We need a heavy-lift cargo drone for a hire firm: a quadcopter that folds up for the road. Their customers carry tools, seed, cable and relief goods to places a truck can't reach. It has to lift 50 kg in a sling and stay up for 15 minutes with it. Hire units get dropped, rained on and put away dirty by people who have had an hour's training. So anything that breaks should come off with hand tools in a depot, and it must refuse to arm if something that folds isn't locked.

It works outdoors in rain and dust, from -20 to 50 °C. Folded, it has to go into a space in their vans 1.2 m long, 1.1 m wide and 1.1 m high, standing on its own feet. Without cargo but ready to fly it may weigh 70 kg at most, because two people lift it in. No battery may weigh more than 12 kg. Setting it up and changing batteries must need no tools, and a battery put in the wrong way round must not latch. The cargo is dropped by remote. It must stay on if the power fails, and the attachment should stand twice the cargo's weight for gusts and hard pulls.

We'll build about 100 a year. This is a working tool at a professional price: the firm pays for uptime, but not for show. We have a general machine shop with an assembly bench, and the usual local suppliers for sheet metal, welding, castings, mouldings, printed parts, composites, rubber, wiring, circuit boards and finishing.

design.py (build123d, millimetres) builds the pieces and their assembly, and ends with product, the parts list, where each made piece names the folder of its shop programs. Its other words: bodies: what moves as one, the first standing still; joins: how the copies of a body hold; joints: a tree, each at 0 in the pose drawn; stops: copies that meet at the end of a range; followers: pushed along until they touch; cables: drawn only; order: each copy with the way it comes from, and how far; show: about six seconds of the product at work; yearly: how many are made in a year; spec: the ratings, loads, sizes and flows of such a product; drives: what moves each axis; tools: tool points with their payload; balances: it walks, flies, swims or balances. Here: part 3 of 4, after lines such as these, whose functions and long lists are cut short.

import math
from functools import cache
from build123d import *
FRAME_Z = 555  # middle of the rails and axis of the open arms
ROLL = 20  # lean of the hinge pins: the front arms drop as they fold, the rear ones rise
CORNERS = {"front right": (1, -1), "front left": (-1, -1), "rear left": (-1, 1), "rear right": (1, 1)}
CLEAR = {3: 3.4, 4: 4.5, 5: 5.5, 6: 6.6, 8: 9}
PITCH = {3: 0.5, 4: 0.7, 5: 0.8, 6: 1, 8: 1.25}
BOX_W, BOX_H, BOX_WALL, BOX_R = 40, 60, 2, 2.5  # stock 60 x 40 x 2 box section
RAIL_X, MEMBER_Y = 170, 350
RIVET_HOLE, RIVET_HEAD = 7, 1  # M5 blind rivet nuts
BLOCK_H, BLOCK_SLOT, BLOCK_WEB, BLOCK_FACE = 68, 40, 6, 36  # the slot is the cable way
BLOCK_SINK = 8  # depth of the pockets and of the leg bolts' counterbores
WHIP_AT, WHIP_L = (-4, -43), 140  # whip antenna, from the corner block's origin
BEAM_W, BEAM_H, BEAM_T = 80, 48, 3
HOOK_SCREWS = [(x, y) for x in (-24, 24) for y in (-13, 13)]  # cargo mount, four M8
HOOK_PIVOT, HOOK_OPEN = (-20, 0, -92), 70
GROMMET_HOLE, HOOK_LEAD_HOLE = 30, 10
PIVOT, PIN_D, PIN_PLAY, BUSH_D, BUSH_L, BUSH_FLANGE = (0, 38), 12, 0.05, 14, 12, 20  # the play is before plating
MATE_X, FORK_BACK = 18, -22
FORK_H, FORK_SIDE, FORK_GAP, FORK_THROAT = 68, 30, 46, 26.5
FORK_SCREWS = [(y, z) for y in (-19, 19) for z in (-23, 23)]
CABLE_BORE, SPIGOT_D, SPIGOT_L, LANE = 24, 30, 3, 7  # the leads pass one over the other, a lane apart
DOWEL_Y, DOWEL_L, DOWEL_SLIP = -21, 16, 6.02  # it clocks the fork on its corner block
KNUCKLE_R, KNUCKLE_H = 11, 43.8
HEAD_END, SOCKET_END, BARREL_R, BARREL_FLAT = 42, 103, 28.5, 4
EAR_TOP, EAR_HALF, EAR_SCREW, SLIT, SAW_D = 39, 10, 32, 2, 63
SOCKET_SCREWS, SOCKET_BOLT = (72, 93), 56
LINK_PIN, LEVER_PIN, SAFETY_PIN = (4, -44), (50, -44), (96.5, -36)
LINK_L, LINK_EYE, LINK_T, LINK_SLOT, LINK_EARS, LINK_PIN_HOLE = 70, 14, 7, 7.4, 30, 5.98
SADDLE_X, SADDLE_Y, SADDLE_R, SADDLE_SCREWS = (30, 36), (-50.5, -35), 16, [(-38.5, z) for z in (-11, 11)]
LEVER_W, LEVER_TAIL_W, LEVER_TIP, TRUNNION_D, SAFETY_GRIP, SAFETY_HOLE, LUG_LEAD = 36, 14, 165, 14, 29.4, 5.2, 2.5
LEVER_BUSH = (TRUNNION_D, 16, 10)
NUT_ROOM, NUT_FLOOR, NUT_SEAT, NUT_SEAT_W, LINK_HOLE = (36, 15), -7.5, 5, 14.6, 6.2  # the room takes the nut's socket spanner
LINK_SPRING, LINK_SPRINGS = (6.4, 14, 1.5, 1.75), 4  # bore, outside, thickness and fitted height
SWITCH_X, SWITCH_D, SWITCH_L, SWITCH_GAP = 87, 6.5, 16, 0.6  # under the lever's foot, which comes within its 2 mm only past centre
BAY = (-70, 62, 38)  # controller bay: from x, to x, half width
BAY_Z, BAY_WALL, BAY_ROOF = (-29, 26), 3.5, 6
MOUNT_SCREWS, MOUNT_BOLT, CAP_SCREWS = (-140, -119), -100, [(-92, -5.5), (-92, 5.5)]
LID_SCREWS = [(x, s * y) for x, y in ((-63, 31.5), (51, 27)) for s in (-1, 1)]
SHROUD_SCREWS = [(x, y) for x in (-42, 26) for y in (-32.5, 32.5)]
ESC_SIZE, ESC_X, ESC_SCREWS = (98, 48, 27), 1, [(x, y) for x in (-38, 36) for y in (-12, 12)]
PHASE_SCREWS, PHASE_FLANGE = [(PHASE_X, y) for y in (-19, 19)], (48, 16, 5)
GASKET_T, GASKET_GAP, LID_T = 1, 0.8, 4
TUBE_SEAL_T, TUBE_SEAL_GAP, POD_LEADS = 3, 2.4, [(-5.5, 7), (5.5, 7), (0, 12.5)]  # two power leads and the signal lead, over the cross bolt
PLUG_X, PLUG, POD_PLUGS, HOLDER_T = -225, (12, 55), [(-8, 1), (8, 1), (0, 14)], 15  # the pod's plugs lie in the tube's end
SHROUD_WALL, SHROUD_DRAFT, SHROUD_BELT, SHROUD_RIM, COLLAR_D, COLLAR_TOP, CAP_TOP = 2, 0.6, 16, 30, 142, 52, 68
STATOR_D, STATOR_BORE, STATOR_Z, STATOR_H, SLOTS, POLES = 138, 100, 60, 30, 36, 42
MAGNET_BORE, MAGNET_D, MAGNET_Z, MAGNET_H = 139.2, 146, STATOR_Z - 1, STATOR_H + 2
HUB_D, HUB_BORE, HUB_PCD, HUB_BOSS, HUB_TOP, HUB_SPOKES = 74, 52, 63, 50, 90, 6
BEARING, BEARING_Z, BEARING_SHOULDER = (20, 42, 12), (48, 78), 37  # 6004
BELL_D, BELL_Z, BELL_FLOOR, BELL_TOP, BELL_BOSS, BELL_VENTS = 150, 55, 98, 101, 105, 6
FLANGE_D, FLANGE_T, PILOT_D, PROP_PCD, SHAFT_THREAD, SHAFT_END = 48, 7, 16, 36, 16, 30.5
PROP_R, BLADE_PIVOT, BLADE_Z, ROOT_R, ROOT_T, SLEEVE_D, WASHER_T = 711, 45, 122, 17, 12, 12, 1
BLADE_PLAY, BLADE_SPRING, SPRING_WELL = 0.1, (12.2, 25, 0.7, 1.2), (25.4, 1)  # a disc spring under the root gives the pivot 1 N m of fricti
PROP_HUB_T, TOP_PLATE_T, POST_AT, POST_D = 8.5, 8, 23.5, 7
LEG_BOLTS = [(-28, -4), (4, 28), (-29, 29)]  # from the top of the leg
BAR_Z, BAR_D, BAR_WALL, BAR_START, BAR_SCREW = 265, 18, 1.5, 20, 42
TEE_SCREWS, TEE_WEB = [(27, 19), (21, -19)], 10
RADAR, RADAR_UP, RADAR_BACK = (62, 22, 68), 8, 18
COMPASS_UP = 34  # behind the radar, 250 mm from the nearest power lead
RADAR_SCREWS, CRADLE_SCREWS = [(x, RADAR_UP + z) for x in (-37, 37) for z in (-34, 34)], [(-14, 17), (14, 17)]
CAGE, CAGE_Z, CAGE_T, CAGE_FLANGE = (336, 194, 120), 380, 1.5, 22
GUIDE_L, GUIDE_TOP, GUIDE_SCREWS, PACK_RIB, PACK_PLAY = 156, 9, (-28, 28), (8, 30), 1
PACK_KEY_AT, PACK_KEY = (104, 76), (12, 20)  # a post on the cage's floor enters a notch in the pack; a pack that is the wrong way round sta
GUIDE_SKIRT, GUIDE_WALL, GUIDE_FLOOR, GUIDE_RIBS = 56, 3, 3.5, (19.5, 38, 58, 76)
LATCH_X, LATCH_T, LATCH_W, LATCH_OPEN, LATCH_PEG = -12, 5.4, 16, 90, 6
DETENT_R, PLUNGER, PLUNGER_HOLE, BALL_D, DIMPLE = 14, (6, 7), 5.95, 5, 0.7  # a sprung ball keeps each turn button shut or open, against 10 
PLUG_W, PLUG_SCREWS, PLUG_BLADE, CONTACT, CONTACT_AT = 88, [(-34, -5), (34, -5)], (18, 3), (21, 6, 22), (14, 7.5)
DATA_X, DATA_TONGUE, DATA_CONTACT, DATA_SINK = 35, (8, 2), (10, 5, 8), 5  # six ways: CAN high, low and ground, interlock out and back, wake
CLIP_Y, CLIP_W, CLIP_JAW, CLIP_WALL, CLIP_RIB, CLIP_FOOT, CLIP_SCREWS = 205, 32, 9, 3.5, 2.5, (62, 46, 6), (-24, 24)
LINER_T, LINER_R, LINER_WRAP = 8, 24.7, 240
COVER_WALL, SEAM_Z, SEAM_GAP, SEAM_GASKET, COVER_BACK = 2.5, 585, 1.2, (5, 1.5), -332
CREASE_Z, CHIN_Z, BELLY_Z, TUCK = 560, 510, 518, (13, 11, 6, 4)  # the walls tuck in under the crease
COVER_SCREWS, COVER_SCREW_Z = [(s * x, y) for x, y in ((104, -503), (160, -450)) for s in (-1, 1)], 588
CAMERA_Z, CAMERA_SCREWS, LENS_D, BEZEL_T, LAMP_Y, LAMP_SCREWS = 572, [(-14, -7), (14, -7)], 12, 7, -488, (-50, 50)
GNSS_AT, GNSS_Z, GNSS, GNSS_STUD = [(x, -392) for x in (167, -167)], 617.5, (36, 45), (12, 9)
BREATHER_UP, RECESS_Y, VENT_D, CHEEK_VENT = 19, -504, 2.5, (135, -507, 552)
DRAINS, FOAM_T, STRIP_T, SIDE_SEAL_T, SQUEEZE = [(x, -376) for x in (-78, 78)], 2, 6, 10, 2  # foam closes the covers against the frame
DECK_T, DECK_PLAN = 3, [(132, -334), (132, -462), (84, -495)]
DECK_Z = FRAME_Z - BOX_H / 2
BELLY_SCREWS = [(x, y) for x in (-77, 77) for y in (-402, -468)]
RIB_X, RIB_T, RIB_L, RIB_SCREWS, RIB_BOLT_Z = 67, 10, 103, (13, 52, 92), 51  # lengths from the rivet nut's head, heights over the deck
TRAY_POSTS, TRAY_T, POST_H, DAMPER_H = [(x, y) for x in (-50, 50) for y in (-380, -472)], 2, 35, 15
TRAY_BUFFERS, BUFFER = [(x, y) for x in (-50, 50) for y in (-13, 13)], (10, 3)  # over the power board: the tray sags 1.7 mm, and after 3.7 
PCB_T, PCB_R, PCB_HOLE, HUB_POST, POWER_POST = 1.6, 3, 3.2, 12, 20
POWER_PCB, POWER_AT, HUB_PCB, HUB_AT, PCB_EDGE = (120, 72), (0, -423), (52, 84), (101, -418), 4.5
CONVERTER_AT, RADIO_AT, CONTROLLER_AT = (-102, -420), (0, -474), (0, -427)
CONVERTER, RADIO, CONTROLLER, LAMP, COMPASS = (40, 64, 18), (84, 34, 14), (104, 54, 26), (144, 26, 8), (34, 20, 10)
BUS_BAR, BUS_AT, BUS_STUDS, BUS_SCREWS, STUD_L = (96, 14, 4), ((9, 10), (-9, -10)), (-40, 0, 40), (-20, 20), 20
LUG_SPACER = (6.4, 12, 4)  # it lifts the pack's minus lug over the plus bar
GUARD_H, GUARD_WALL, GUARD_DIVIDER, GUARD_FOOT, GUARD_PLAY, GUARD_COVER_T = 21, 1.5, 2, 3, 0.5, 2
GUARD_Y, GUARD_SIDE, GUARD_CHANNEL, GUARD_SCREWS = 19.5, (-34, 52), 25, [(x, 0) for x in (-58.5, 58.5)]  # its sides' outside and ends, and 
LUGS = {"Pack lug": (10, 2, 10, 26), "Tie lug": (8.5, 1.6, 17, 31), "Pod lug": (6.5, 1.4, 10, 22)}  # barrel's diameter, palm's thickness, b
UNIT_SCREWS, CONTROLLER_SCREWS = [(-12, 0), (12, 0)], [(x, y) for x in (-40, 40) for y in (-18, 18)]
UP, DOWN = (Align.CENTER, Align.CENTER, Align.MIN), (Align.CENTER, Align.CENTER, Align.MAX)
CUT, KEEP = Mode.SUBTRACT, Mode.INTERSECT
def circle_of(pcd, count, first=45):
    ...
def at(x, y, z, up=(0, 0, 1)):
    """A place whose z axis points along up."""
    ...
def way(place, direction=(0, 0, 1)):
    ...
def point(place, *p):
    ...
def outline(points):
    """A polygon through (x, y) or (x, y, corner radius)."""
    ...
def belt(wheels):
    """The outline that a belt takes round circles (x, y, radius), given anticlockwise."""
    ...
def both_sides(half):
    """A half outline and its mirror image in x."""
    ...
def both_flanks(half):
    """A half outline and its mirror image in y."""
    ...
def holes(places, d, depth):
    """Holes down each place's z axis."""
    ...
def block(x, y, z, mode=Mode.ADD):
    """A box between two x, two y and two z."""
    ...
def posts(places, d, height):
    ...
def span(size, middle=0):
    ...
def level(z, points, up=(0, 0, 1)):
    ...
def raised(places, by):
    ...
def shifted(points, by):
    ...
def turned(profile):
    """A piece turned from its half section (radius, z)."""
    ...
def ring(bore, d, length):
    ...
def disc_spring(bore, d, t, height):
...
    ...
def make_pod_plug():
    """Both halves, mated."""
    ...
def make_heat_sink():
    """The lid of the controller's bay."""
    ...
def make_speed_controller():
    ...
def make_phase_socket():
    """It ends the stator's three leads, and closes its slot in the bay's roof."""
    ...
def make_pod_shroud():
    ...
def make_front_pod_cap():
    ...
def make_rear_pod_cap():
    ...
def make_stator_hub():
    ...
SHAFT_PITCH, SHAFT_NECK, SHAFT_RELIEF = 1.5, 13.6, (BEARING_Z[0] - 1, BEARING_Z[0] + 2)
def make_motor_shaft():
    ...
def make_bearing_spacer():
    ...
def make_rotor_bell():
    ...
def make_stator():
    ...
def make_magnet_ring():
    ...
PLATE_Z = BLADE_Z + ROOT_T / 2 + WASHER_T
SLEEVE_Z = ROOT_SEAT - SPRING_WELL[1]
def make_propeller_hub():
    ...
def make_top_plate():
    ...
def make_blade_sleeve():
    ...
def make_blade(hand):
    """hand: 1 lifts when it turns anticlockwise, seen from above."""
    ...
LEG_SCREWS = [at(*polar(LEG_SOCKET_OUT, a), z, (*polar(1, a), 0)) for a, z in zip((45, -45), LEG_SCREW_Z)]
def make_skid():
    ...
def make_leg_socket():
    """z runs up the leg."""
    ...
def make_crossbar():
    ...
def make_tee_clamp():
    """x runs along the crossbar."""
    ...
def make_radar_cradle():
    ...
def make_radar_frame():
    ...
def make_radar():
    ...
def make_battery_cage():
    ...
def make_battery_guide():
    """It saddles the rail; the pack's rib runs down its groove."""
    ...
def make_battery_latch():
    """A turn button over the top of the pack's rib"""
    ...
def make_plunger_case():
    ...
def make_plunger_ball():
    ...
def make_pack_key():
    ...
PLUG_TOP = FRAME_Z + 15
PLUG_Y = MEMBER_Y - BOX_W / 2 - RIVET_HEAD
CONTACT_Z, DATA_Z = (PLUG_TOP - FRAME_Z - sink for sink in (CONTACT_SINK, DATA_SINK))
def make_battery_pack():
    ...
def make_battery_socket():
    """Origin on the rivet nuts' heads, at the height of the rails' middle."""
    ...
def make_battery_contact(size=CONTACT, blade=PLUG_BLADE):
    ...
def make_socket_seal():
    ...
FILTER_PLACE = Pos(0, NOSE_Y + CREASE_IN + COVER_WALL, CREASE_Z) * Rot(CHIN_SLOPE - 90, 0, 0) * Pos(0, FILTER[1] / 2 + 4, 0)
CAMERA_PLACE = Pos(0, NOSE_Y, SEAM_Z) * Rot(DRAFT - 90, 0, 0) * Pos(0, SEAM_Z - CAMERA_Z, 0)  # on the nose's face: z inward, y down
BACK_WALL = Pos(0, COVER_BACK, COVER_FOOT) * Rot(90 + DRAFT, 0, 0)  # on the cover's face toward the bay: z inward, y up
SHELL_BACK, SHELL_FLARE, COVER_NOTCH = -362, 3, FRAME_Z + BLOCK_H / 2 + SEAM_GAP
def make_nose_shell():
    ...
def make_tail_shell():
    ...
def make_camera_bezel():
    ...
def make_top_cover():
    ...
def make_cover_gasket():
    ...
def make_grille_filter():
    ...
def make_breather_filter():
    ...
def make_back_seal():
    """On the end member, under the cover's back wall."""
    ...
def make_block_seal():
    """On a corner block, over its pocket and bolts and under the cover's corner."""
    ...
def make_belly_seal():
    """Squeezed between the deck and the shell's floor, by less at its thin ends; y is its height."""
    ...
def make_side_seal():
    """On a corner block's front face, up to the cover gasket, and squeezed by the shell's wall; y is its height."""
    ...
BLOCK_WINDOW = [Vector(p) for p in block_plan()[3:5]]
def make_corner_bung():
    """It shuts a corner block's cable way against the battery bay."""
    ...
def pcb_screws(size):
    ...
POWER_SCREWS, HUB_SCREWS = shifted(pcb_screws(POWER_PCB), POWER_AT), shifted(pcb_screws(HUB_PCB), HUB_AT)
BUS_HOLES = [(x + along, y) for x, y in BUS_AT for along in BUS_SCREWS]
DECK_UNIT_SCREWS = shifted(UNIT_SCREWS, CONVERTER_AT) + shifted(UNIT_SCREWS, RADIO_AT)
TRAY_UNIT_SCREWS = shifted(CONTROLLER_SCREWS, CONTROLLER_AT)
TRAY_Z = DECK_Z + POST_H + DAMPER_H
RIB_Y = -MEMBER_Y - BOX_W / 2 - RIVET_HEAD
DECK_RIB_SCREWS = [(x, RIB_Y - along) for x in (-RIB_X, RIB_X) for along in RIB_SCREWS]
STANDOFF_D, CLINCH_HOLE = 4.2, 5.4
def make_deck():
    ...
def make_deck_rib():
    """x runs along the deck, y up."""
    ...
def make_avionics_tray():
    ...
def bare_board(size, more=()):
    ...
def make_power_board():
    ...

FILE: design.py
def make_bus_bar():
    with BuildPart() as bar:
        with BuildSketch():
            RectangleRounded(*BUS_BAR[:2], 2)
        extrude(amount=BUS_BAR[2])
        holes(level(BUS_BAR[2], [(x, 0) for x in BUS_STUDS]), 6, BUS_BAR[2])
        holes(level(BUS_BAR[2], [(x, 0) for x in BUS_SCREWS]), 3, BUS_BAR[2])
    return bar.part

def make_bus_guard():
    """On the power board, under its four screws. The nylon is a flame-retardant grade"""
    end, inner, half, (screw_x, screw_y) = GUARD_SCREWS[1][0], GUARD_Y - GUARD_WALL, LUGS["Pack lug"][0] / 2 + GUARD_PLAY, pcb_screws(POWER_PCB)[-1]
    with BuildPart() as guard:
        block(span(2 * end), span(GUARD_DIVIDER), (0, GUARD_H))
        posts(level(0, GUARD_SCREWS), 7, GUARD_H)
        for s, (lug, _), start in zip((1, -1), BUS_AT, (inner, 0)):
            block([s * x for x in GUARD_SIDE], (s * inner, s * GUARD_Y), (0, GUARD_H))
            block(span(2 * (half + GUARD_WALL), lug), (start, GUARD_CHANNEL), (0, GUARD_H))
            block(span(2 * end), (s * inner, s * GUARD_Y), (0, GUARD_FOOT))
            with BuildSketch():  # a foot under the leads, from the divider's end to two screws
                add(Rot(0, 0, 90 - 90 * s) * outline(both_flanks([(end + 3.5, screw_y + 4, 3), (screw_x - 4, screw_y + 4, 3), (screw_x - 4, inner), (end - 1, inner)])))
            extrude(amount=GUARD_FOOT)
        for (x, y), floor in zip(BUS_AT, (0, LUG_SPACER[2])):
            block(span(2 * half, x), (y, GUARD_CHANNEL), (BUS_BAR[2] + floor - GUARD_PLAY, GUARD_H), CUT)
            block(span(BUS_BAR[0] + 2 * GUARD_PLAY, x), span(BUS_BAR[1] + 2 * GUARD_PLAY, y), (0, BUS_BAR[2] + GUARD_PLAY), CUT)
        holes(level(GUARD_FOOT, pcb_screws(POWER_PCB)), CLEAR[3], GUARD_FOOT)
        holes(level(GUARD_H, GUARD_SCREWS), 4, 6)
    return guard.part


def make_bus_cover():
    x, tongue = GUARD_SCREWS[1][0] + 4, BUS_AT[0][0] + LUGS["Pack lug"][0] / 2 + GUARD_PLAY + GUARD_WALL
    with BuildPart() as cover:
        with BuildSketch():
            add(outline(both_sides([(x, -GUARD_Y, 4), (x, GUARD_Y, 4), (tongue, GUARD_Y, 2), (tongue, GUARD_CHANNEL, 2)])))
        extrude(amount=GUARD_COVER_T)
        holes(level(GUARD_COVER_T, GUARD_SCREWS), CLEAR[3], GUARD_COVER_T)
    return cover.part


def make_bus_stud():
    return turned([(0, 0), (3, 0), (3, STUD_L - 0.6), (2.4, STUD_L), (0, STUD_L)])


def make_lug(d, t, start, end):
    with BuildPart() as lug:
        with BuildSketch():
            add(belt([(0, 0, 6), (start + 1, -d / 4, 0), (start + 1, d / 4, 0)]))
            Circle(3.2, mode=CUT)
        extrude(amount=t)
        posts([at(start, 0, d / 2 + 0.1, X)], d, end - start)
    return lug.part


def make_signal_hub():
    return bare_board(HUB_PCB)


def make_unit(size, screws=UNIT_SCREWS, fins=0):
    """A cased unit with M3 threads in its base."""
    with BuildPart() as unit:
        Box(*size, align=UP)
        fillet(unit.edges().filter_by(Axis.Z), 3)
        if fins:
            with Locations((0, 0, size[2])), GridLocations(0, size[1] / (fins + 1), 1, fins):
                Box(size[0], 3, 5, align=DOWN, mode=CUT)
        if screws:
            holes(level(0, screws, -Z), 3, 7)
    return unit.part


def make_gnss_antenna():
    (d, height), (m, length) = GNSS, GNSS_STUD
    return turned([(0, -length), (m / 2, -length), (m / 2, 0), (d / 2, 0), (d / 2 - 1.5, height, 2), (0, height)])


def make_antenna_nut():
    with BuildPart() as nut:
        with BuildSketch():
            RegularPolygon(8.5, 6, major_radius=False)
            Circle(GNSS_STUD[0] / 2, mode=CUT)
        extrude(amount=4)
    return nut.part


def make_camera():
    """It looks along -z; origin on the inside of the nose."""
    with BuildPart() as camera:
        block(span(18), span(18), (0, 22))
        block(span(36), span(8, CAMERA_SCREWS[0][1]), (0, 3))
        posts([at(0, 0, 0, -Z)], LENS_D, COVER_WALL + BEZEL_T - 1)
        holes(level(3, CAMERA_SCREWS), CLEAR[3], 3)
    return camera.part


def make_whip_antenna():
    return turned([(0, 12), (3, 12), (3, 0), (4.5, 0), (4.5, -20), (3.8, -24), (3.2, -WHIP_L, 2), (0, -WHIP_L)])


# ---------------------------------------------------------------- standard parts
@cache
def make_screw(standard, m, length):
    d, h, key = {"ISO4762": {3: (5.5, 3, 2.5), 4: (7, 4, 3), 5: (8.5, 5, 4), 6: (10, 6, 5), 8: (13, 8, 6)},
                 "ISO7380": {3: (5.7, 1.65, 2), 4: (7.6, 2.2, 2.5), 5: (9.5, 2.75, 3), 6: (10.5, 3.3, 4), 8: (14, 4.4, 5)}}[standard][m]
    head = [(d / 2, 0.9 * h), (d / 2 - 0.1 * h, h)] if standard == "ISO4762" else [(d / 2, 0.15 * h), (0.42 * d, 0.55 * h), (0.24 * d, h)]
    with BuildPart() as screw:
        add(turned([(0, -length), (0.4 * m, -length), (m / 2, 0.1 * m - length), (m / 2, 0), (d / 2, 0), *head, (0, h)]))
        with BuildSketch(Plane.XY.offset(h)):
            RegularPolygon(key / 2, 6, major_radius=False)
        extrude(amount=-0.55 * h, mode=CUT)
    return screw.part


@cache
def make_nut(m):
    flats, h, collar = {4: (7, 3.2, 1.8), 5: (8, 4.7, 1.5), 6: (10, 5.2, 1.8), 10: (16, 8.4, 3), 16: (24, 12, 4)}[m]
    with BuildPart() as nut:
        with BuildSketch():
            RegularPolygon(flats / 2, 6, major_radius=False)
        extrude(amount=h)
        add(turned([(0, 0), (flats / 2, 0), (0.6 * flats, 0.06 * flats), (0.6 * flats, h - 0.06 * flats), (flats / 2, h), (0, h)]), mode=KEEP)
        posts([at(0, 0, h)], 0.9 * flats, collar)
        holes([at(0, 0, h + collar)], m, h + collar)
    return nut.part


def make_clinch_nut():
    return turned([(2, 2), (3.95, 2), (3.95, 0), (CLINCH_HOLE / 2, 0), (CLINCH_HOLE / 2, -0.9), (2, -0.9)])


def make_rivet_nut():
    """M5."""
    return turned([(2.5, RIVET_HEAD), (5, RIVET_HEAD), (5, 0), (RIVET_HOLE / 2, 0), (RIVET_HOLE / 2, -9), (2.5, -9)])


def make_insert(m, length):
    return turned([(m / 2, 0), (m / 2 + 0.5, 0), (m / 2 + 0.5, -length), (m / 2, -length)])


def make_hinge_bush():
    return turned([(PIN_D / 2, 1), (BUSH_FLANGE / 2, 1), (BUSH_FLANGE / 2, 0), (BUSH_D / 2, 0), (BUSH_D / 2, 1 - BUSH_L), (PIN_D / 2, 1 - BUSH_L)])


def make_dowel(length):
    return turned([(0, 0), (2.4, 0), (3, 0.6), (3, length - 0.6), (2.4, length), (0, length)])


def make_lock_switch():
    return turned([(0, 0), (SWITCH_D / 2, 0), (SWITCH_D / 2, -SWITCH_L), (0, -SWITCH_L)])


def make_latch_screw():
    return turned([(0, 3.5), (4.5, 3.5), (4.5, 0), (2.5, 0), (2.5, -6), (2, -6), (2, -13), (0, -13)])


def make_grommet(hole, panel, flange, lip, bore=0):
    r = hole / 2
    with BuildPart() as grommet:
        add(turned([(0, 2), (r + flange, 2), (r + flange, 0), (r, 0), (r, -panel), (r + lip, -panel), (r - 0.5, -panel - 2), (0, -panel - 2)]))
        if bore:
            holes([at(0, 0, 2)], bore, panel + 4)
    return grommet.part


def make_hinge_grommet():
    """It grips the leads, so that folding doesn't pull at their terminals; it is split to go over them, and the fork's spigot keeps its flange down."""
    r = CABLE_BORE / 2 + 0.8
    with BuildPart() as grommet:
        add(turned([(0, 1), (r + 1.5, 1), (r + 1.5, 0), (r, 0), (r, -9), (r - 1.5, -11), (0, -11)]))
        holes(level(1, [(0, -LANE), (0, LANE)]), 6.5, 12)
        holes([at(0, 0, 1)], 4, 12)
        slit_to_rim([(0, -LANE), (0, LANE), (0, 0)], (-90, 90, 0))
    return grommet.part


def make_tray_post():
    with BuildPart() as post:
        with BuildSketch():
            RegularPolygon(3.5, 6, major_radius=False)
        extrude(amount=POST_H)
        posts([at(0, 0, 0, -Z)], 4, 8)
        holes([at(0, 0, POST_H)], 4, 12)
    return post.part


def make_tray_buffer():
    return turned([(0, 0), (BUFFER[0] / 2, 0), (BUFFER[0] / 2, -BUFFER[1], 1), (0, -BUFFER[1])])


def make_damper():
    """A thin-walled silicone ball between two plates."""
    return turned([(0, -10), (2, -10), (2, 0), (5, 0), (5, 2), (3.5, 2.5), (7.5, 5, 2), (7.5, DAMPER_H - 5, 2), (3.5, DAMPER_H - 2.5), (5, DAMPER_H - 2), (5, DAMPER_H), (2, DAMPER_H), (2, DAMPER_H - 5), (0, DAMPER_H - 5)])


# ---------------------------------------------------------------- where every copy stands
def each(frames, places):
    """The places in each of the frames."""
    return [frame * place for frame in frames for place in places]


def facing(places, by):
    """The same axes, further down and turned over: for nuts."""
    return [place * Pos(0, 0, -by) * Rot(180, 0, 0) for place in places]


def fore_and_aft(z, points, up=Z):
    """Places at the nose, and their mirror images at the tail."""
    return [Pos(x, m * y, z) * end * at(0, 0, 0, up) for m, end in zip((1, -1), ENDS) for x, y in points]


def four_corners(place, thickness):
    """For a flat piece that is drawn at the front right corner, and turned over for the left."""
    origin, along, up = (Vector(-v.X, v.Y, v.Z) for v in (place.position, way(place, X), way(place)))
    return each(ENDS, [place, Location(Plane(origin + up * thickness, x_dir=along, z_dir=-up))])


def lug_place(e, pole, side, heading, lift=0):
    """On the stud at the left (-1), the middle (0) or the right (1) of a bar; heading is from +x toward the battery bay."""
    m = (1, -1)[e]
    return Pos(point(BUS_BARS[2 * e + pole], BUS_STUDS[1 + m * side], 0, BUS_BAR[2] + lift)) * Rot(0, 0, m * heading)


RIGHT, LEFT = (0, 3), (1, 2)
HINGE_PINS = [h * at(*PIVOT, up * FORK_H / 2, Z * up) for h, up in zip(HINGES, UPRIGHT)]
TRUNNIONS = [h * Pos(*LEVER_PIN) * Rot(90 - 90 * up, 0, 0) for h, up in zip(HINGES, UPRIGHT)]
SOCKET_BOLTS = [h * at(SOCKET_BOLT, 0, up * BARREL_R, Z * up) for h, up in zip(HINGES, UPRIGHT)]
MOUNT_BOLTS = each(PODS, [at(MOUNT_BOLT, BARREL_R, 0, Y)])
TEE_BOLTS = each(TEES, [at(x, TEE_WEB / 2, z, Y) for x, z in TEE_SCREWS]) + each([RADAR_PLACE], level(TEE_WEB / 2, CRADLE_SCREWS))
BAR_BOLTS = each(TEES, [at(BAR_SCREW, BAR_D / 2 + 3.5, 0, Y)])
RADAR_BOLTS = each([RADAR_PLACE], [at(x, -RADAR_BACK - RADAR[1] - 2, z, -Y) for x, z in RADAR_SCREWS])
LATCHES = each(GUIDES, [Pos(LATCH_X, 0, GUIDE_TOP)])
SOCKETS = each(ENDS, [Pos(0, -PLUG_Y, FRAME_Z)])
LAMP_BOLTS = level(CHIN_Z + COVER_WALL, [(x, LAMP_Y) for x in LAMP_SCREWS])
POWER_Z, HUB_Z = DECK_Z - DECK_T + POWER_POST, DECK_Z - DECK_T + HUB_POST
POWER_BOARDS, HUBS = fore_and_aft(POWER_Z, [POWER_AT]), fore_and_aft(HUB_Z, [HUB_AT])
GUARDS, GUARD_TOPS = raised(POWER_BOARDS, PCB_T), raised(POWER_BOARDS, PCB_T + GUARD_H)
BUS_BARS = each(POWER_BOARDS, level(PCB_T, BUS_AT))
PACK_LUGS = [lug_place(e, pole, 0, 90, pole * LUG_SPACER[2]) for e in range(2) for pole in range(2)]
TIE_LUGS = [lug_place(e, pole, -1, (180, 210)[pole]) for e in range(2) for pole in range(2)]
POD_LUGS = [lug_place(k // 2, pole, sx, *((25 - 25 * pole, 0) if sx > 0 else (150 + 30 * pole, LUGS["Tie lug"][1]))) for k, (sx, _) in enumerate(CORNERS.values()) for pole in range(2)]
PLUNGERS = each(GUIDES, [Pos(LATCH_X + DETENT_R, 0, GUIDE_TOP)])
POD_PLUG_PLACES = [at(PLUG_X - PLUG[1] / 2, y, z, X) for y, z in POD_PLUGS]
BLOCK_FRONT, WINDOW_RUN = block_plan()[0][1], BLOCK_WINDOW[0] - BLOCK_WINDOW[1]
ROTOR_HAND = [sx * sy for sx, sy in CORNERS.values()]  # 1: anticlockwise from above
PLACES = {
    "Side rail": RAILS,
    "End member": MEMBERS,
    "Corner block right": [BLOCKS[k] for k in RIGHT],
    "Corner block left": [BLOCKS[k] for k in LEFT],
    "Block sleeve": [corner * Pos(sx * x, y, -BLOCK_SLOT / 2) for corner, (sx, _) in zip(BLOCKS, CORNERS.values()) for x, y in SLEEVED_BOLTS],
    "Rail rivet nut": each(RAILS, RAIL_NUTS),
    "Member rivet nut": each(MEMBERS, MEMBER_NUTS),
    "Grommet": each(MEMBERS, [at(0, -BOX_W / 2, 0, -Y)]),
    "Beam grommet": each(RAILS, raised([HOOK_LEAD], RIVET_HEAD + BEAM_T)),
    "Frame screw, thread lock": each(RAILS, RAIL_SCREWS) + each(MEMBERS, MEMBER_SCREWS),
    "Deck screw": each(MEMBERS, raised(DECK_SCREWS, DECK_T)),
    "Cargo beam": [Pos(0, 0, FRAME_Z + BOX_H / 2) * Rot(180, 0, 0)],
    "Beam screw": each(RAILS, raised(BEAM_NUTS, RIVET_HEAD + BEAM_T)),
    "Release hook case": [HOOK],
    "Release hook jaw": [HOOK * Pos(*HOOK_PIVOT)],
    "Hook screw": each([HOOK], level(BEAM_T, HOOK_SCREWS)),
    "Hinge grommet": each(ARMS, [at(FORK_BACK - SPIGOT_L - 1, 0, 0, X)]),
    "Hinge fork": HINGES,
    "Fork screw": each(HINGES, [at(MATE_X - 7, y, z, X) for y, z in FORK_SCREWS]),
    "Fork dowel": each(HINGES, [at(FORK_BACK - DOWEL_L / 2, DOWEL_Y, 0, X)]),
    "Lock switch": each(HINGES, [SWITCH]),
    "Hinge pin": HINGE_PINS,
    "Hinge nut": facing(HINGE_PINS, FORK_H),
    "Hinge bush": each(HINGES, [at(*PIVOT, s * KNUCKLE_H / 2, Z * s) for s in (1, -1)]),
    "Arm socket": HINGES,
    "Socket clamp screw": each(HINGES, level(EAR_HALF, [(x, EAR_SCREW) for x in SOCKET_SCREWS])),
    "Socket bolt": SOCKET_BOLTS,
    "Socket nut": facing(SOCKET_BOLTS, 2 * BARREL_R),
    "Link pin": each(HINGES, [Pos(*LINK_PIN, -LINK_EARS / 2)]),
    "Latch link": each(HINGES, [Pos(*LINK_PIN)]),
    "Latch trunnion": TRUNNIONS,
    "Link sleeve": each(HINGES, [at(LINK_PIN[0] + LINK_EYE / 2, LINK_PIN[1], 0, X)]),
    "Link wave washer": each(HINGES, [Pos(*LINK_PIN, LINK_T / 2 + 0.1)]),
    "Link spring": each(TRUNNIONS, [at(NUT_SEAT + LINK_SPRING[3] * (n // 2 * 2 + 1), 0, 0, X * (-1, 1)[n % 2]) for n in range(LINK_SPRINGS)]),
    "Link nut": each(TRUNNIONS, [at(NUT_SEAT + LINK_SPRINGS * LINK_SPRING[3], 0, 0, X)]),
    "Cam saddle": HINGES,
    "Saddle screw": each(HINGES, [at(MATE_X + 5, y, z, -X) for y, z in SADDLE_SCREWS]),
    "Lever bush": each(HINGES, [at(*LEVER_PIN, s * (LEVER_W / 2 - LEVER_BUSH[2]), Z * s) for s in (1, -1)]),
    "Latch lever": each(HINGES, [Pos(*LEVER_PIN)]),
    "Safety pin": [h * at(*SAFETY_PIN, up * SAFETY_GRIP / 2, Z * up) for h, up in zip(HINGES, UPRIGHT)],
    "Arm tube right": [TUBES[k] for k in RIGHT],
    "Arm tube left": [TUBES[k] for k in LEFT],
    "Arm clip right": [CLIPS[k] for k in RIGHT],
    "Arm clip left": [CLIPS[k] for k in LEFT],
    "Clip liner": [clip_seat(k) * Rot(0, 0, 180 - LINER_WRAP / 2) for k in range(4)],
    "Clip screw": each(RAILS, raised(CLIP_NUTS, CLIP_FOOT[2])),
    "Motor mount": PODS,
    "Mount clamp screw": each(PODS, [at(x, EAR_HALF, EAR_SCREW, Y) for x in MOUNT_SCREWS]),
    "Mount bolt": MOUNT_BOLTS,
    "Mount nut": facing(MOUNT_BOLTS, 2 * BARREL_R),
    "Phase socket": PODS,
    "Phase socket screw": each(PODS, level(BAY_Z[1] - BAY_ROOF, PHASE_SCREWS, -Z)),
    "Plug holder": each(PODS, [at(PLUG_X - HOLDER_T / 2, 0, 0, X)]),
    "Pod power plug": each(PODS, POD_PLUG_PLACES[:2]),
    "Pod signal plug": each(PODS, POD_PLUG_PLACES[2:]),
    "Bay gasket": raised(PODS, LID_TOP - (GASKET_T - GASKET_GAP) / 2),
    "Tube seal": each(PODS, [at(BAY[0] - (TUBE_SEAL_T + TUBE_SEAL_GAP) / 2, 0, 0, X)]),
    "Heat sink": PODS,
    "Heat sink screw": each(PODS, level(LID_TOP - LID_T, LID_SCREWS, -Z)),
    "Speed controller": each(PODS, [Pos(ESC_X, 0, LID_TOP)]),
    "Controller screw": each(PODS, level(LID_TOP - LID_T, ESC_SCREWS, -Z)),
    "Pod shroud": PODS,
    "Shroud screw": each(PODS, level(SHROUD_FLOOR - SHROUD_WALL, SHROUD_SCREWS, -Z)),
    "Front pod cap": PODS[:2],
    "Rear pod cap": PODS[2:],
    "Cap screw": each(PODS, level(CAP_TOP, CAP_SCREWS)),
    "Stator hub": PODS,
    "Stator hub screw": each(PODS, level(BAY_Z[1] - BAY_ROOF, circle_of(HUB_PCD, 4), -Z)),
    "Stator": raised(PODS, STATOR_Z),
    "Bearing outer ring": each(PODS, [Pos(0, 0, z) for z in BEARING_Z]),
    "Bearing inner ring": each(ROTORS, [Pos(0, 0, z) for z in BEARING_Z]),
    "Bearing spacer": raised(ROTORS, BEARING_Z[0] + BEARING[2]),
    "Motor shaft": ROTORS,
    "Shaft nut": facing(ROTORS, -BEARING_Z[0]),
    "Rotor bell": ROTORS,
    "Magnet ring": raised(ROTORS, MAGNET_Z),
    "Propeller hub": ROTORS,
    "Propeller hub screw": each(ROTORS, level(BELL_BOSS + PROP_HUB_T, circle_of(PROP_PCD, 4))),
    "Top plate": raised(ROTORS, PLATE_Z),
    "Blade sleeve": raised(BLADES, SLEEVE_Z - BLADE_Z),
    "Blade spring": raised(BLADES, SLEEVE_Z - BLADE_Z),
    "Blade washer": each(BLADES, [Pos(0, 0, z) for z in span(ROOT_T + WASHER_T, -WASHER_T / 2)]),
    "Blade screw": raised(BLADES, PLATE_Z + TOP_PLATE_T - BLADE_Z),
    "Propeller blade CW": [b for k, b in enumerate(BLADES) if ROTOR_HAND[k // 2] < 0],
    "Propeller blade CCW": [b for k, b in enumerate(BLADES) if ROTOR_HAND[k // 2] > 0],
    "Skid": SKIDS,
    "Leg socket": LEGS,
    "Leg screw": each(LEGS, LEG_SCREWS),
    "Leg socket bolt": each(LEG_TOPS, level(BLOCK_H - BLOCK_SINK, LEG_BOLTS)),
    "Crossbar": BARS,
    "Tee clamp": TEES,
    "Clamp screw": TEE_BOLTS,
    "Crossbar screw": BAR_BOLTS,
    "Radar screw": RADAR_BOLTS,
    "Clamp nut": facing(TEE_BOLTS, TEE_WEB) + facing(BAR_BOLTS, BAR_D + 7) + facing(RADAR_BOLTS, RADAR[1] + 6),
    "Radar cradle": [RADAR_PLACE],
    "Radar frame": [RADAR_PLACE],
    "Radar": [RADAR_PLACE],
    "Compass": [RADAR_PLACE * at(0, 4 - RADAR_BACK, COMPASS_UP, Y)],
    "Battery cage": BAYS,
    "Cage screw, thread lock": each(RAILS, raised(CAGE_NUTS, RIVET_HEAD + CAGE_T)),
    "Pack key": each(BAYS, level(CAGE_T, [PACK_KEY_AT])),
    "Pack key screw": each(BAYS, level(0, [PACK_KEY_AT], -Z)),
    "Battery guide": GUIDES,
    "Guide screw": each(RAILS, raised(GUIDE_NUTS, GUIDE_FLOOR)),
    "Latch insert": LATCHES,
    "Plunger case": PLUNGERS,
    "Plunger ball": raised(PLUNGERS, DIMPLE - BALL_D / 2),
    "Battery latch": LATCHES,
    "Latch wave washer": raised(LATCHES, LATCH_T - 0.1),
    "Latch screw": raised(LATCHES, 6),
    "Battery socket": SOCKETS,
    "Battery contact": each(SOCKETS, [Pos(s * CONTACT_AT[0], CONTACT_AT[1], CONTACT_Z) for s in (1, -1)]),
    "Battery data contact": each(SOCKETS, [Pos(DATA_X, CONTACT_AT[1], DATA_Z)]),
    "Socket seal": each(SOCKETS, [Pos(0, CONTACT_AT[1], PLUG_TOP - FRAME_Z)]),
    "Battery socket screw": each(SOCKETS, [at(x, 5, z, Y) for x, z in PLUG_SCREWS]),
    "Battery pack": raised(BAYS, CAGE_T),
    "Deck": [Pos(0, 0, DECK_Z - DECK_T), Pos(0, 0, DECK_Z) * Rot(180, 0, 0)],
    "Deck rib": each(ENDS, [Location(Plane((x + RIB_T / 2, RIB_Y, DECK_Z), x_dir=-Y, z_dir=-X)) for x in (-RIB_X, RIB_X)]),
    "Rib screw, thread lock": each(ENDS, level(DECK_Z - DECK_T, DECK_RIB_SCREWS, -Z)),
    "Rib bolt, thread lock": each(MEMBERS, raised(RIB_NUTS, RIVET_HEAD + RIB_T)),
    "Deck nut": each(ENDS, level(DECK_Z, BELLY_SCREWS)),
    "Tray post nut": level(DECK_Z - DECK_T, TRAY_POSTS, -Z),
    "Hub standoff": fore_and_aft(DECK_Z - DECK_T, HUB_SCREWS),
    "Power standoff": fore_and_aft(DECK_Z - DECK_T, POWER_SCREWS),
    "Power board": POWER_BOARDS,
    "Bus bar": BUS_BARS,
    "Bus stud": each(BUS_BARS, [Pos(x, 0) for x in BUS_STUDS]),
    "Bus screw": each(POWER_BOARDS, level(0, BUS_HOLES, -Z)),
    "Lug spacer": raised(PACK_LUGS[1::2], -LUG_SPACER[2]),
    "Pack lug": PACK_LUGS,
    "Tie lug": TIE_LUGS,
    "Pod lug": POD_LUGS,
    "Lug nut": raised(PACK_LUGS, LUGS["Pack lug"][1]) + raised(POD_LUGS, LUGS["Pod lug"][1]),
    "Signal hub": HUBS,
    "Board screw": each(HUBS, level(PCB_T, pcb_screws(HUB_PCB))),
    "Bus guard": GUARDS,
    "Guard screw": each(GUARDS, level(GUARD_FOOT, pcb_screws(POWER_PCB))),
    "Guard insert": each(GUARD_TOPS, level(0, GUARD_SCREWS)),
    "Bus cover": GUARD_TOPS,
    "Bus cover screw, nylon patch": each(GUARD_TOPS, level(GUARD_COVER_T, GUARD_SCREWS)),
    "Converter": fore_and_aft(DECK_Z, [CONVERTER_AT]),
    "Radio": [Pos(*RADIO_AT, DECK_Z)],
    "GNSS antenna": level(GNSS_Z, GNSS_AT),
    "Antenna nut": level(GNSS_Z - COVER_WALL, GNSS_AT, -Z),
    "Cover plug": each(ENDS[1:], level(GNSS_Z, GNSS_AT)),
    "Unit screw": fore_and_aft(DECK_Z - DECK_T, DECK_UNIT_SCREWS, -Z)[:-2],
    "Tray post": level(DECK_Z, TRAY_POSTS),
    "Tray damper": level(DECK_Z + POST_H, TRAY_POSTS),
    "Avionics tray": [Pos(0, 0, TRAY_Z)],
    "Tray buffer": level(TRAY_Z, shifted(TRAY_BUFFERS, POWER_AT)),
    "Tray screw": level(TRAY_Z + TRAY_T, TRAY_POSTS),
    "Flight controller": [Pos(*CONTROLLER_AT, TRAY_Z + TRAY_T)],
    "Avionics screw, nylon patch": level(TRAY_Z, TRAY_UNIT_SCREWS, -Z),
    "Whip antenna": [Pos(s * (RAIL_X + WHIP_AT[0]), WHIP_AT[1] - MEMBER_Y, LEG_Z) for s in (1, -1)],
    "Nose shell": ENDS[:1],
    "Tail shell": ENDS[1:],
    "Shell screw": each(ENDS, level(CHIN_Z, BELLY_SCREWS, -Z)),
    "Cover insert": each(ENDS, level(SEAM_Z, COVER_SCREWS)),
    "Cover gasket": raised(ENDS, SEAM_Z - (SEAM_GASKET[1] - SEAM_GAP) / 2),
    "Top cover": ENDS,
    "Cover screw": each(ENDS, level(COVER_SCREW_Z, COVER_SCREWS)),
    "Grille filter": [FILTER_PLACE],
    "Breather filter": each(ENDS, [BACK_WALL * Pos(0, BREATHER_UP, COVER_WALL)]),
    "Back seal": each(ENDS, [Pos(0, COVER_BACK - STRIP_T / 2, FRAME_Z + BOX_H / 2)]),
    "Belly seal": each(ENDS, [Pos(0, SHELL_BACK - 0.5, DECK_Z - DECK_T) * Rot(90, 0, 0)]),
    "Block seal": four_corners(BLOCKS[0] * Pos(0, 0, BLOCK_H / 2), FOAM_T),
    "Side seal": four_corners(BLOCKS[0] * Pos(0, BLOCK_FRONT) * Rot(90, 0, 0), SIDE_SEAL_T),
    "Corner bung": four_corners(BLOCKS[0] * Location(Plane(BLOCK_WINDOW[1] + WINDOW_RUN / 2, x_dir=WINDOW_RUN, z_dir=WINDOW_RUN.cross(Z))), STRIP_T),

    "Camera bezel": [CAMERA_PLACE],
    "Camera": raised([CAMERA_PLACE], COVER_WALL),
    "Camera insert": each([CAMERA_PLACE], level(0, CAMERA_SCREWS)),
    "Camera screw": each([CAMERA_PLACE], level(COVER_WALL + 3, CAMERA_SCREWS)),
    "Landing lamp": [at(0, LAMP_Y, CHIN_Z, -Z)],
    "Lamp washer": LAMP_BOLTS,
    "Lamp screw": raised(LAMP_BOLTS, 0.5),
}
# Screws are class 10.9, plated black. Each has a nylon-insert nut or thread lock; those that touch ASA or PC, which thread lock cracks, have a nylon patch.
# The phase socket and the heads of the stator hub's and speed controller's screws are bedded in sealant, as they pass the walls of the controller's bay.
SCREWS = {  # standard, thread, length
    "Frame screw, thread lock": ("ISO7380", 6, 10), "Deck screw": ("ISO7380", 6, 12), "Beam screw": ("ISO7380", 5, 12), "Hook screw": ("ISO4762", 8, 16),
    "Fork screw": ("ISO4762", 6, 45), "Socket clamp screw": ("ISO4762", 5, 20), "Socket bolt": ("ISO4762", 5, 65), "Clip screw": ("ISO7380", 5, 16),
    "Mount clamp screw": ("ISO4762", 5, 20), "Mount bolt": ("ISO4762", 5, 65), "Heat sink screw": ("ISO7380", 4, 12), "Controller screw": ("ISO4762", 3, 10),
    "Shroud screw": ("ISO7380", 4, 6), "Cap screw": ("ISO7380", 4, 35), "Stator hub screw": ("ISO4762", 6, 16), "Propeller hub screw": ("ISO4762", 6, 22),
    "Blade screw": ("ISO7380", 8, 35), "Leg screw": ("ISO7380", 5, 45), "Leg socket bolt": ("ISO4762", 6, 70), "Clamp screw": ("ISO7380", 4, 16),
    "Crossbar screw": ("ISO7380", 4, 35), "Radar screw": ("ISO7380", 4, 35), "Cage screw, thread lock": ("ISO7380", 5, 12), "Guide screw": ("ISO7380", 5, 12),
    "Battery socket screw": ("ISO7380", 5, 16), "Board screw": ("ISO7380", 3, 8), "Unit screw": ("ISO7380", 3, 8), "Tray screw": ("ISO7380", 4, 6),
    "Avionics screw, nylon patch": ("ISO7380", 3, 8), "Shell screw": ("ISO7380", 4, 18), "Cover screw": ("ISO7380", 4, 10), "Camera screw": ("ISO7380", 3, 10), "Lamp screw": ("ISO7380", 3, 8),
    "Saddle screw": ("ISO4762", 3, 12), "Phase socket screw": ("ISO4762", 3, 10), "Pack key screw": ("ISO7380", 5, 12), "Bus screw": ("ISO7380", 3, 5),
    "Guard screw": ("ISO7380", 3, 10), "Bus cover screw, nylon patch": ("ISO7380", 3, 6), "Rib screw, thread lock": ("ISO7380", 4, 10), "Rib bolt, thread lock": ("ISO4762", 5, 16),
}


def copies(name, piece=None):
    piece = piece or make_screw(*SCREWS[name])
    return [place * piece for place in PLACES[name]]


if __name__ == "__main__":
    assembly = Compound(children=[
        *copies("Side rail", make_side_rail()),  # Side rail
        *copies("End member", make_end_member()),  # End member
        *copies("Corner block right", make_corner_block_right()),  # Corner block right
        *copies("Corner block left", make_corner_block_left()),  # Corner block left
        *copies("Block sleeve", make_block_sleeve()),  # Block sleeve
        *copies("Rail rivet nut", make_rivet_nut()),  # Rail rivet nut
        *copies("Member rivet nut", make_rivet_nut()),  # Member rivet nut
        *copies("Grommet", make_grommet(GROMMET_HOLE, BOX_WALL, 2.5, 2, 24)),  # Grommet
        *copies("Beam grommet", make_grommet(HOOK_LEAD_HOLE, BOX_WALL + RIVET_HEAD + BEAM_T, 2, 0.6, 5)),  # Beam grommet
        *copies("Frame screw, thread lock"),  # Frame screw, thread lock
        *copies("Deck screw"),  # Deck screw
        *copies("Cargo beam", make_cargo_beam()),  # Cargo beam
        *copies("Beam screw"),  # Beam screw
        *copies("Release hook case", make_release_hook_case()),  # Release hook case
        *copies("Release hook jaw", make_release_hook_jaw()),  # Release hook jaw
        *copies("Hook screw"),  # Hook screw
        *copies("Hinge grommet", make_hinge_grommet()),  # Hinge grommet
        *copies("Hinge fork", make_hinge_fork()),  # Hinge fork
        *copies("Fork screw"),  # Fork screw
        *copies("Fork dowel", make_dowel(DOWEL_L)),  # Fork dowel
        *copies("Lock switch", make_lock_switch()),  # Lock switch
        *copies("Hinge pin", make_hinge_pin()),  # Hinge pin
        *copies("Hinge nut", make_nut(PIN_THREAD)),  # Hinge nut
        *copies("Hinge bush", make_hinge_bush()),  # Hinge bush
        *copies("Arm socket", make_arm_socket()),  # Arm socket
        *copies("Socket clamp screw"),  # Socket clamp screw
        *copies("Socket bolt"),  # Socket bolt
        *copies("Socket nut", make_nut(5)),  # Socket nut
        *copies("Link pin", make_dowel(LINK_EARS)),  # Link pin
        *copies("Latch link", make_latch_link()),  # Latch link
        *copies("Latch trunnion", make_latch_trunnion()),  # Latch trunnion
        *copies("Link nut", make_nut(6)),  # Link nut
        *copies("Link sleeve", make_link_sleeve()),  # Link sleeve
        *copies("Link wave washer", ring(6.4, 12, 0.5)),  # Link wave washer
        *copies("Link spring", disc_spring(*LINK_SPRING)),  # Link spring
        *copies("Cam saddle", make_cam_saddle()),  # Cam saddle
        *copies("Saddle screw"),  # Saddle screw
        *copies("Lever bush", ring(*LEVER_BUSH)),  # Lever bush
        *copies("Latch lever", make_latch_lever()),  # Latch lever
        *copies("Safety pin", make_safety_pin()),  # Safety pin
        *copies("Arm tube right", make_arm_tube(-ROLL)),  # Arm tube right
        *copies("Arm tube left", make_arm_tube(ROLL)),  # Arm tube left
        *copies("Arm clip right", make_arm_clip_right()),  # Arm clip right
        *copies("Arm clip left", make_arm_clip_left()),  # Arm clip left
        *copies("Clip liner", make_clip_liner()),  # Clip liner
        *copies("Clip screw"),  # Clip screw
        *copies("Motor mount", make_motor_mount()),  # Motor mount
        *copies("Mount clamp screw"),  # Mount clamp screw
        *copies("Mount bolt"),  # Mount bolt
        *copies("Mount nut", make_nut(5)),  # Mount nut
        *copies("Phase socket", make_phase_socket()),  # Phase socket
        *copies("Phase socket screw"),  # Phase socket screw
        *copies("Plug holder", make_plug_holder()),  # Plug holder
        *copies("Pod power plug", make_pod_plug()),  # Pod power plug
        *copies("Pod signal plug", make_pod_plug()),  # Pod signal plug
        *copies("Bay gasket", make_bay_gasket()),  # Bay gasket
        *copies("Tube seal", make_tube_seal()),  # Tube seal
        *copies("Heat sink", make_heat_sink()),  # Heat sink
        *copies("Heat sink screw"),  # Heat sink screw
        *copies("Speed controller", make_speed_controller()),  # Speed controller
        *copies("Controller screw"),  # Controller screw
        *copies("Pod shroud", make_pod_shroud()),  # Pod shroud
        *copies("Shroud screw"),  # Shroud screw
        *copies("Front pod cap", make_front_pod_cap()),  # Front pod cap
        *copies("Rear pod cap", make_rear_pod_cap()),  # Rear pod cap
        *copies("Cap screw"),  # Cap screw
        *copies("Stator hub", make_stator_hub()),  # Stator hub
        *copies("Stator hub screw"),  # Stator hub screw
        *copies("Stator", make_stator()),  # Stator
        *copies("Bearing outer ring", ring(27.2, *BEARING[1:])),  # Bearing outer ring
        *copies("Bearing inner ring", ring(BEARING[0], 27, BEARING[2])),  # Bearing inner ring
        *copies("Bearing spacer", make_bearing_spacer()),  # Bearing spacer
        *copies("Motor shaft", make_motor_shaft()),  # Motor shaft
        *copies("Shaft nut", make_nut(16)),  # Shaft nut
        *copies("Rotor bell", make_rotor_bell()),  # Rotor bell
        *copies("Magnet ring", make_magnet_ring()),  # Magnet ring
        *copies("Propeller hub", make_propeller_hub()),  # Propeller hub
        *copies("Propeller hub screw"),  # Propeller hub screw
        *copies("Top plate", make_top_plate()),  # Top plate
        *copies("Blade sleeve", make_blade_sleeve()),  # Blade sleeve
        *copies("Blade spring", disc_spring(*BLADE_SPRING)),  # Blade spring
        *copies("Blade washer", ring(SLEEVE_D + 0.2, 30, WASHER_T)),  # Blade washer
        *copies("Blade screw"),  # Blade screw
        *copies("Propeller blade CW", make_blade(-1)),  # Propeller blade CW
        *copies("Propeller blade CCW", make_blade(1)),  # Propeller blade CCW
        *copies("Skid", make_skid()),  # Skid
        *copies("Leg socket", make_leg_socket()),  # Leg socket
        *copies("Leg screw"),  # Leg screw
        *copies("Leg socket bolt"),  # Leg socket bolt
        *copies("Crossbar", make_crossbar()),  # Crossbar
        *copies("Tee clamp", make_tee_clamp()),  # Tee clamp
        *copies("Clamp screw"),  # Clamp screw
        *copies("Crossbar screw"),  # Crossbar screw
        *copies("Radar screw"),  # Radar screw
        *copies("Clamp nut", make_nut(4)),  # Clamp nut
        *copies("Radar cradle", make_radar_cradle()),  # Radar cradle
        *copies("Radar frame", make_radar_frame()),  # Radar frame
        *copies("Radar", make_radar()),  # Radar
        *copies("Compass", make_unit(COMPASS, ())),  # Compass
        *copies("Battery cage", make_battery_cage()),  # Battery cage
        *copies("Cage screw, thread lock"),  # Cage screw, thread lock
        *copies("Pack key", make_pack_key()),  # Pack key
        *copies("Pack key screw"),  # Pack key screw
        *copies("Battery guide", make_battery_guide()),  # Battery guide
        *copies("Guide screw"),  # Guide screw
        *copies("Latch insert", make_insert(4, 8)),  # Latch insert
        *copies("Plunger case", make_plunger_case()),  # Plunger case
        *copies("Plunger ball", make_plunger_ball()),  # Plunger ball
        *copies("Battery latch", make_battery_latch()),  # Battery latch
        *copies("Latch wave washer", ring(5.3, 10, 0.8)),  # Latch wave washer
        *copies("Latch screw", make_latch_screw()),  # Latch screw
        *copies("Battery socket", make_battery_socket()),  # Battery socket
        *copies("Battery contact", make_battery_contact()),  # Battery contact
        *copies("Battery data contact", make_battery_contact(DATA_CONTACT, DATA_TONGUE)),  # Battery data contact
        *copies("Socket seal", make_socket_seal()),  # Socket seal
        *copies("Battery socket screw"),  # Battery socket screw
        *copies("Battery pack", make_battery_pack()),  # Battery pack
        *copies("Deck", make_deck()),  # Deck
        *copies("Deck rib", make_deck_rib()),  # Deck rib
        *copies("Rib screw, thread lock"),  # Rib screw, thread lock
        *copies("Rib bolt, thread lock"),  # Rib bolt, thread lock
        *copies("Deck nut", make_clinch_nut()),  # Deck nut
        *copies("Tray post nut", make_clinch_nut()),  # Tray post nut
        *copies("Hub standoff", ring(3, STANDOFF_D, HUB_POST)),  # Hub standoff
        *copies("Power standoff", ring(3, STANDOFF_D, POWER_POST)),  # Power standoff
        *copies("Power board", make_power_board()),  # Power board
        *copies("Bus bar", make_bus_bar()),  # Bus bar
        *copies("Bus stud", make_bus_stud()),  # Bus stud
        *copies("Bus screw"),  # Bus screw
        *copies("Lug spacer", ring(*LUG_SPACER)),  # Lug spacer
        *copies("Pack lug", make_lug(*LUGS["Pack lug"])),  # Pack lug
        *copies("Tie lug", make_lug(*LUGS["Tie lug"])),  # Tie lug
        *copies("Pod lug", make_lug(*LUGS["Pod lug"])),  # Pod lug
        *copies("Lug nut", make_nut(6)),  # Lug nut
        *copies("Signal hub", make_signal_hub()),  # Signal hub
        *copies("Board screw"),  # Board screw
        *copies("Bus guard", make_bus_guard()),  # Bus guard
        *copies("Guard screw"),  # Guard screw
        *copies("Guard insert", make_insert(3, 4)),  # Guard insert
        *copies("Bus cover", make_bus_cover()),  # Bus cover
        *copies("Bus cover screw, nylon patch"),  # Bus cover screw, nylon patch
        *copies("Converter", make_unit(CONVERTER, fins=8)),  # Converter
        *copies("Radio", make_unit(RADIO)),  # Radio
        *copies("GNSS antenna", make_gnss_antenna()),  # GNSS antenna
        *copies("Antenna nut", make_antenna_nut()),  # Antenna nut
        *copies("Cover plug", make_grommet(GNSS_STUD[0] + 0.2, COVER_WALL, 2, 0.6)),  # Cover plug
        *copies("Unit screw"),  # Unit screw
        *copies("Tray post", make_tray_post()),  # Tray post
        *copies("Tray damper", make_damper()),  # Tray damper
        *copies("Avionics tray", make_avionics_tray()),  # Avionics tray
        *copies("Tray buffer", make_tray_buffer()),  # Tray buffer
        *copies("Tray screw"),  # Tray screw
        *copies("Flight controller", make_unit(CONTROLLER, CONTROLLER_SCREWS, 8)),  # Flight controller
        *copies("Avionics screw, nylon patch"),  # Avionics screw, nylon patch
        *copies("Whip antenna", make_whip_antenna()),  # Whip antenna
        *copies("Nose shell", make_nose_shell()),  # Nose shell
        *copies("Tail shell", make_tail_shell()),  # Tail shell
        *copies("Shell screw"),  # Shell screw
        *copies("Cover insert", make_insert(4, 8)),  # Cover insert
        *copies("Cover gasket", make_cover_gasket()),  # Cover gasket
        *copies("Top cover", make_top_cover()),  # Top cover
        *copies("Cover screw"),  # Cover screw
        *copies("Grille filter", make_grille_filter()),  # Grille filter
        *copies("Breather filter", make_breather_filter()),  # Breather filter
        *copies("Back seal", make_back_seal()),  # Back seal
        *copies("Belly seal", make_belly_seal()),  # Belly seal
        *copies("Block seal", make_block_seal()),  # Block seal
        *copies("Side seal", make_side_seal()),  # Side seal
        *copies("Corner bung", make_corner_bung()),  # Corner bung
        *copies("Camera bezel", make_camera_bezel()),  # Camera bezel
        *copies("Camera", make_camera()),  # Camera
        *copies("Camera insert", make_insert(3, 4)),  # Camera insert
        *copies("Camera screw"),  # Camera screw
        *copies("Landing lamp", make_unit(LAMP, [(x, 0) for x in LAMP_SCREWS])),  # Landing lamp
        *copies("Lamp washer", ring(3.2, 7, 0.5)),  # Lamp washer
        *copies("Lamp screw"),  # Lamp screw
    ])


# ---------------------------------------------------------------- the product
def names(name, k=0, of=1):
    """The copies of a piece, or the k-th of so many equal shares of them."""
    share = len(PLACES[name]) // of
    return [f"{name}-{n + 1}" for n in range(k * share, (k + 1) * share)]


def of_arm(k, *pieces):
    return [copy for name in pieces for copy in names(name, k, 4)]


def of_end(k, *pieces):
    return [copy for name in pieces for copy in names(name, k, 2)]


def handed(name, k):
    return f"{name} right-{RIGHT.index(k) + 1}" if k in RIGHT else f"{name} left-{LEFT.index(k) + 1}"


def blade(k, j):
    return f"Propeller blade {'CCW' if ROTOR_HAND[k] > 0 else 'CW'}-{k // 2 * 2 + j + 1}"


def pod_cap(k):
    return f"{'Front' if k < 2 else 'Rear'} pod cap-{k % 2 + 1}"


def place_of(copy):
    name, _, number = copy.rpartition("-")
    return PLACES[name][int(number) - 1]


def xyz(v):
    return [round(c, 4) for c in Vector(v)]


def put(what, direction, travel):
    return {"put": [what] if isinstance(what, str) else what, "from": xyz(direction), "travel": travel}


def drive(what, travel=None, sense=1):
    """Steps that bring copies in along their own axes, one step for each direction."""
    steps = {}
    for copy in what:
        steps.setdefault(tuple(round(c, 3) + 0 for c in way(place_of(copy)) * sense), []).append(copy)
    return [put(group, way(place_of(group[0])) * sense, travel or SCREWS[group[0].rpartition("-")[0]][2] + 2) for group in steps.values()]


def group(name, first, *steps):
    return {"group": name, "steps": [{"put": [first]}, *steps]}


def made(folder, material, finish, **more):
    return {"folder": folder, "material": material, "finish": finish, **more}


def bought(name, material, finish, grams=None, **more):
    return {"bought": name, "material": material, "finish": finish, **({"grams": grams} if grams else {}), **more}


def thread(male, m, start, end, pitch=None):
    return {"male": male, "d": m, "pitch": pitch or PITCH[m], "from": xyz(start), "to": xyz(end)}


def taps(places, m, depth, skip=0):
    return [thread(False, m, point(p, 0, 0, -skip), point(p, 0, 0, -depth)) for p in places]


BLACK, GREY, NYLON = "#1c1d1f paint", "#77797a plastic", "#1a1a1b plastic"
ANODISED, CARBON = "#1e1f22 anodised", "#26272a plastic"
AL6, AL7, AL5, PIN_STEEL = "aluminium 6061-T6", "aluminium 7075-T6", "aluminium 5052-H32", "alloy steel 42CrMo4"  # the steel as sold, tempered to 30 HRC
MOTOR_RATED, MOTOR_PEAK = 22.5, 40  # 25 kPa in the air gap, fan-cooled; the peak takes 190 A of the controller's 250 A
MOTOR = f"frameless outer-rotor brushless motor {STATOR_D} x {STATOR_H}, {SLOTS} slots, {POLES} poles, 45 KV, {MOTOR_RATED} N m rated, {MOTOR_PEAK} N m peak"
ARM_TUBE = "carbon fibre tube 50 x 46 with an insulating glass outer ply, ground to h9, cut and jig-drilled"
HOOK_UNIT = "electric cargo release hook 100 kg, 12 V 20 W, self-locking worm actuator with position potentiometer"
SOCKET_UNIT = "finger-safe anti-spark battery socket 100 V, 300 A, 500 A peak, with two floating contacts, and a floating six-way contact for data and interlock"
PLUNGER_UNIT = "smooth stainless ball plunger 6 x 7 to press in, 5 mm ball, 11 to 19 N"
FOAM = "#3a3938 foam"
RIVET_NUT = bought("steel rivet nut M5 x 13 with flat head, grip 0.5 to 3, as set", "zinc steel", "zinc steel", 2, threads=[thread(False, 5, (0, 0, RIVET_HEAD), (0, 0, -9))])
UNIT_THREADS = taps(level(0, UNIT_SCREWS, -Z), 3, 7)
PIECES = {
    "Side rail": made("side_rail", AL6, ANODISED),
    "End member": made("end_member", AL6, ANODISED),
    "Corner block right": made("corner_block_right", AL7, ANODISED),
    "Corner block left": made("corner_block_left", AL7, ANODISED),
    "Block sleeve": made("block_sleeve", "stainless steel 303", "stainless steel"),
    "Cargo beam": made("cargo_beam", AL5, BLACK),
    "Hinge fork": made("hinge_fork", AL7, ANODISED),
    "Hinge pin": made("hinge_pin", PIN_STEEL, "zinc steel"),
    "Arm socket": made("arm_socket", AL7, ANODISED),
    "Latch trunnion": made("latch_trunnion", PIN_STEEL, "zinc steel"),
    "Latch lever": made("latch_lever", AL7, ANODISED),
    "Cam saddle": made("cam_saddle", "stainless steel 303", "#2a2a2a paint"),
    "Link sleeve": made("link_sleeve", "stainless steel 304", "stainless steel"),
    "Arm clip right": made("arm_clip_right", "PA12", NYLON),
    "Arm clip left": made("arm_clip_left", "PA12", NYLON),
    "Clip liner": made("clip_liner", "rubber EPDM", "black rubber"),
    "Motor mount": made("motor_mount", AL6, ANODISED),
    "Bay gasket": made("bay_gasket", "silicone", "black rubber"),
    "Heat sink": made("heat_sink", AL6, ANODISED),
    "Pod shroud": made("pod_shroud", "PA6-GF30", NYLON),
    "Front pod cap": made("front_pod_cap", "PA12", NYLON),
    "Rear pod cap": made("rear_pod_cap", "PA12", NYLON),
    "Stator hub": made("stator_hub", AL6, ANODISED),
    "Bearing spacer": made("bearing_spacer", "stainless steel 303", "stainless steel"),
    "Motor shaft": made("motor_shaft", "stainless steel 420", "stainless steel"),
    "Rotor bell": made("rotor_bell", AL6, ANODISED),
    "Propeller hub": made("propeller_hub", AL7, ANODISED),
    "Top plate": made("top_plate", AL7, ANODISED),
    "Blade sleeve": made("blade_sleeve", PIN_STEEL, "zinc steel"),
    "Skid": made("skid", AL6, BLACK),
    "Leg socket": made("leg_socket", AL6, ANODISED),
    "Crossbar": made("crossbar", AL6, ANODISED),
    "Tee clamp": made("tee_clamp", "PA12", NYLON),
    "Radar cradle": made("radar_cradle", "PA12", NYLON),
    "Radar frame": made("radar_frame", "PA12", NYLON),
    "Battery cage": made("battery_cage", AL5, BLACK),
    "Battery guide": made("battery_guide", "PA6-GF30", "#3b3c3d plastic"),
    "Battery latch": made("battery_latch", "PA12", NYLON),
    "Deck": made("deck", AL5, "aluminium"),
    "Deck rib": made("deck_rib", AL6, "aluminium"),
    "Bus guard": made("bus_guard", "PA12", NYLON),
    "Bus cover": made("bus_cover", "PC V0", "clear"),
    "Avionics tray": made("avionics_tray", AL5, "aluminium"),
    "Power board": made("power_board", "FR4", "black plastic"),
    "Bus bar": made("bus_bar", "copper", "tin"),
    "Signal hub": made("signal_hub", "FR4", "green plastic"),
    "Nose shell": made("nose_shell", "ASA", GREY),
    "Tail shell": made("tail_shell", "ASA", GREY),
    "Top cover": made("top_cover", "ASA", GREY),
    "Cover gasket": made("cover_gasket", "silicone", "#555657 rubber"),
    **{name: made(name.lower().replace(" ", "_"), "foam", FOAM) for name in ("Grille filter", "Breather filter",  # open cells; the seals' are closed
                                                                             "Back seal", "Belly seal", "Block seal", "Side seal", "Corner bung", "Socket seal", "Plug holder")},
    "Camera bezel": made("camera_bezel", "PA12", GREY),
    "Tube seal": made("tube_seal", "silicone", "black rubber"),
    "Arm tube right": bought(ARM_TUBE, "carbon fibre", CARBON, 315),
    "Arm tube left": bought(ARM_TUBE + ", other hand", "carbon fibre", CARBON, 315),
    "Propeller blade CW": bought("carbon folding propeller blade 56 x 20 inch, clockwise", "carbon fibre", "#3c3d3f plastic", 260),
    "Propeller blade CCW": bought("carbon folding propeller blade 56 x 20 inch, anticlockwise", "carbon fibre", "#3c3d3f plastic", 260),
    "Stator": bought(MOTOR, "electrical steel and copper", "copper", 1350),
    "Magnet ring": bought(MOTOR, "steel and neodymium", "nickel", 345),
    "Speed controller": bought("potted sensorless FOC speed controller for 18S, 100 V, 120 A, 250 A peak, CAN, IP67, with 6 mm phase pins", "epoxy", "#203040 plastic", 260,
                               threads=taps(level(0, shifted(ESC_SCREWS, (-ESC_X, 0)), -Z), 3, 8)),
    "Bearing outer ring": {"bought": "BEARING 6004 2RS C3"},
    "Bearing inner ring": {"bought": "BEARING 6004 2RS C3"},
    "Phase socket": bought("sealed three-pole flange socket for 6 mm pins, 120 A, 250 A peak", "PA6-GF30 V0", "black plastic", 22, threads=taps(level(BAY_Z[1], PHASE_SCREWS, -Z), 3, PHASE_FLANGE[2])),
    "Pod power plug": bought("sealed single-pole locking plug and socket, 7 mm, 100 V 150 A", "PA6", "black plastic", 16),
    "Pod signal plug": bought("sealed five-pole M8 plug and socket with a branch for the lock switch", "PA6", "black plastic", 10),
    "Shaft nut": bought("nylon-insert lock nut DIN 985 M16 x 1.5", "zinc steel", "zinc steel", 31, threads=[thread(False, SHAFT_THREAD, (0, 0, 0), (0, 0, 16), SHAFT_PITCH)]),
    "Blade washer": bought("composite thrust washer 12.2 x 30 x 1", "mild steel strip with sintered bronze and PTFE lining", "tin-plated steel", 4.3),
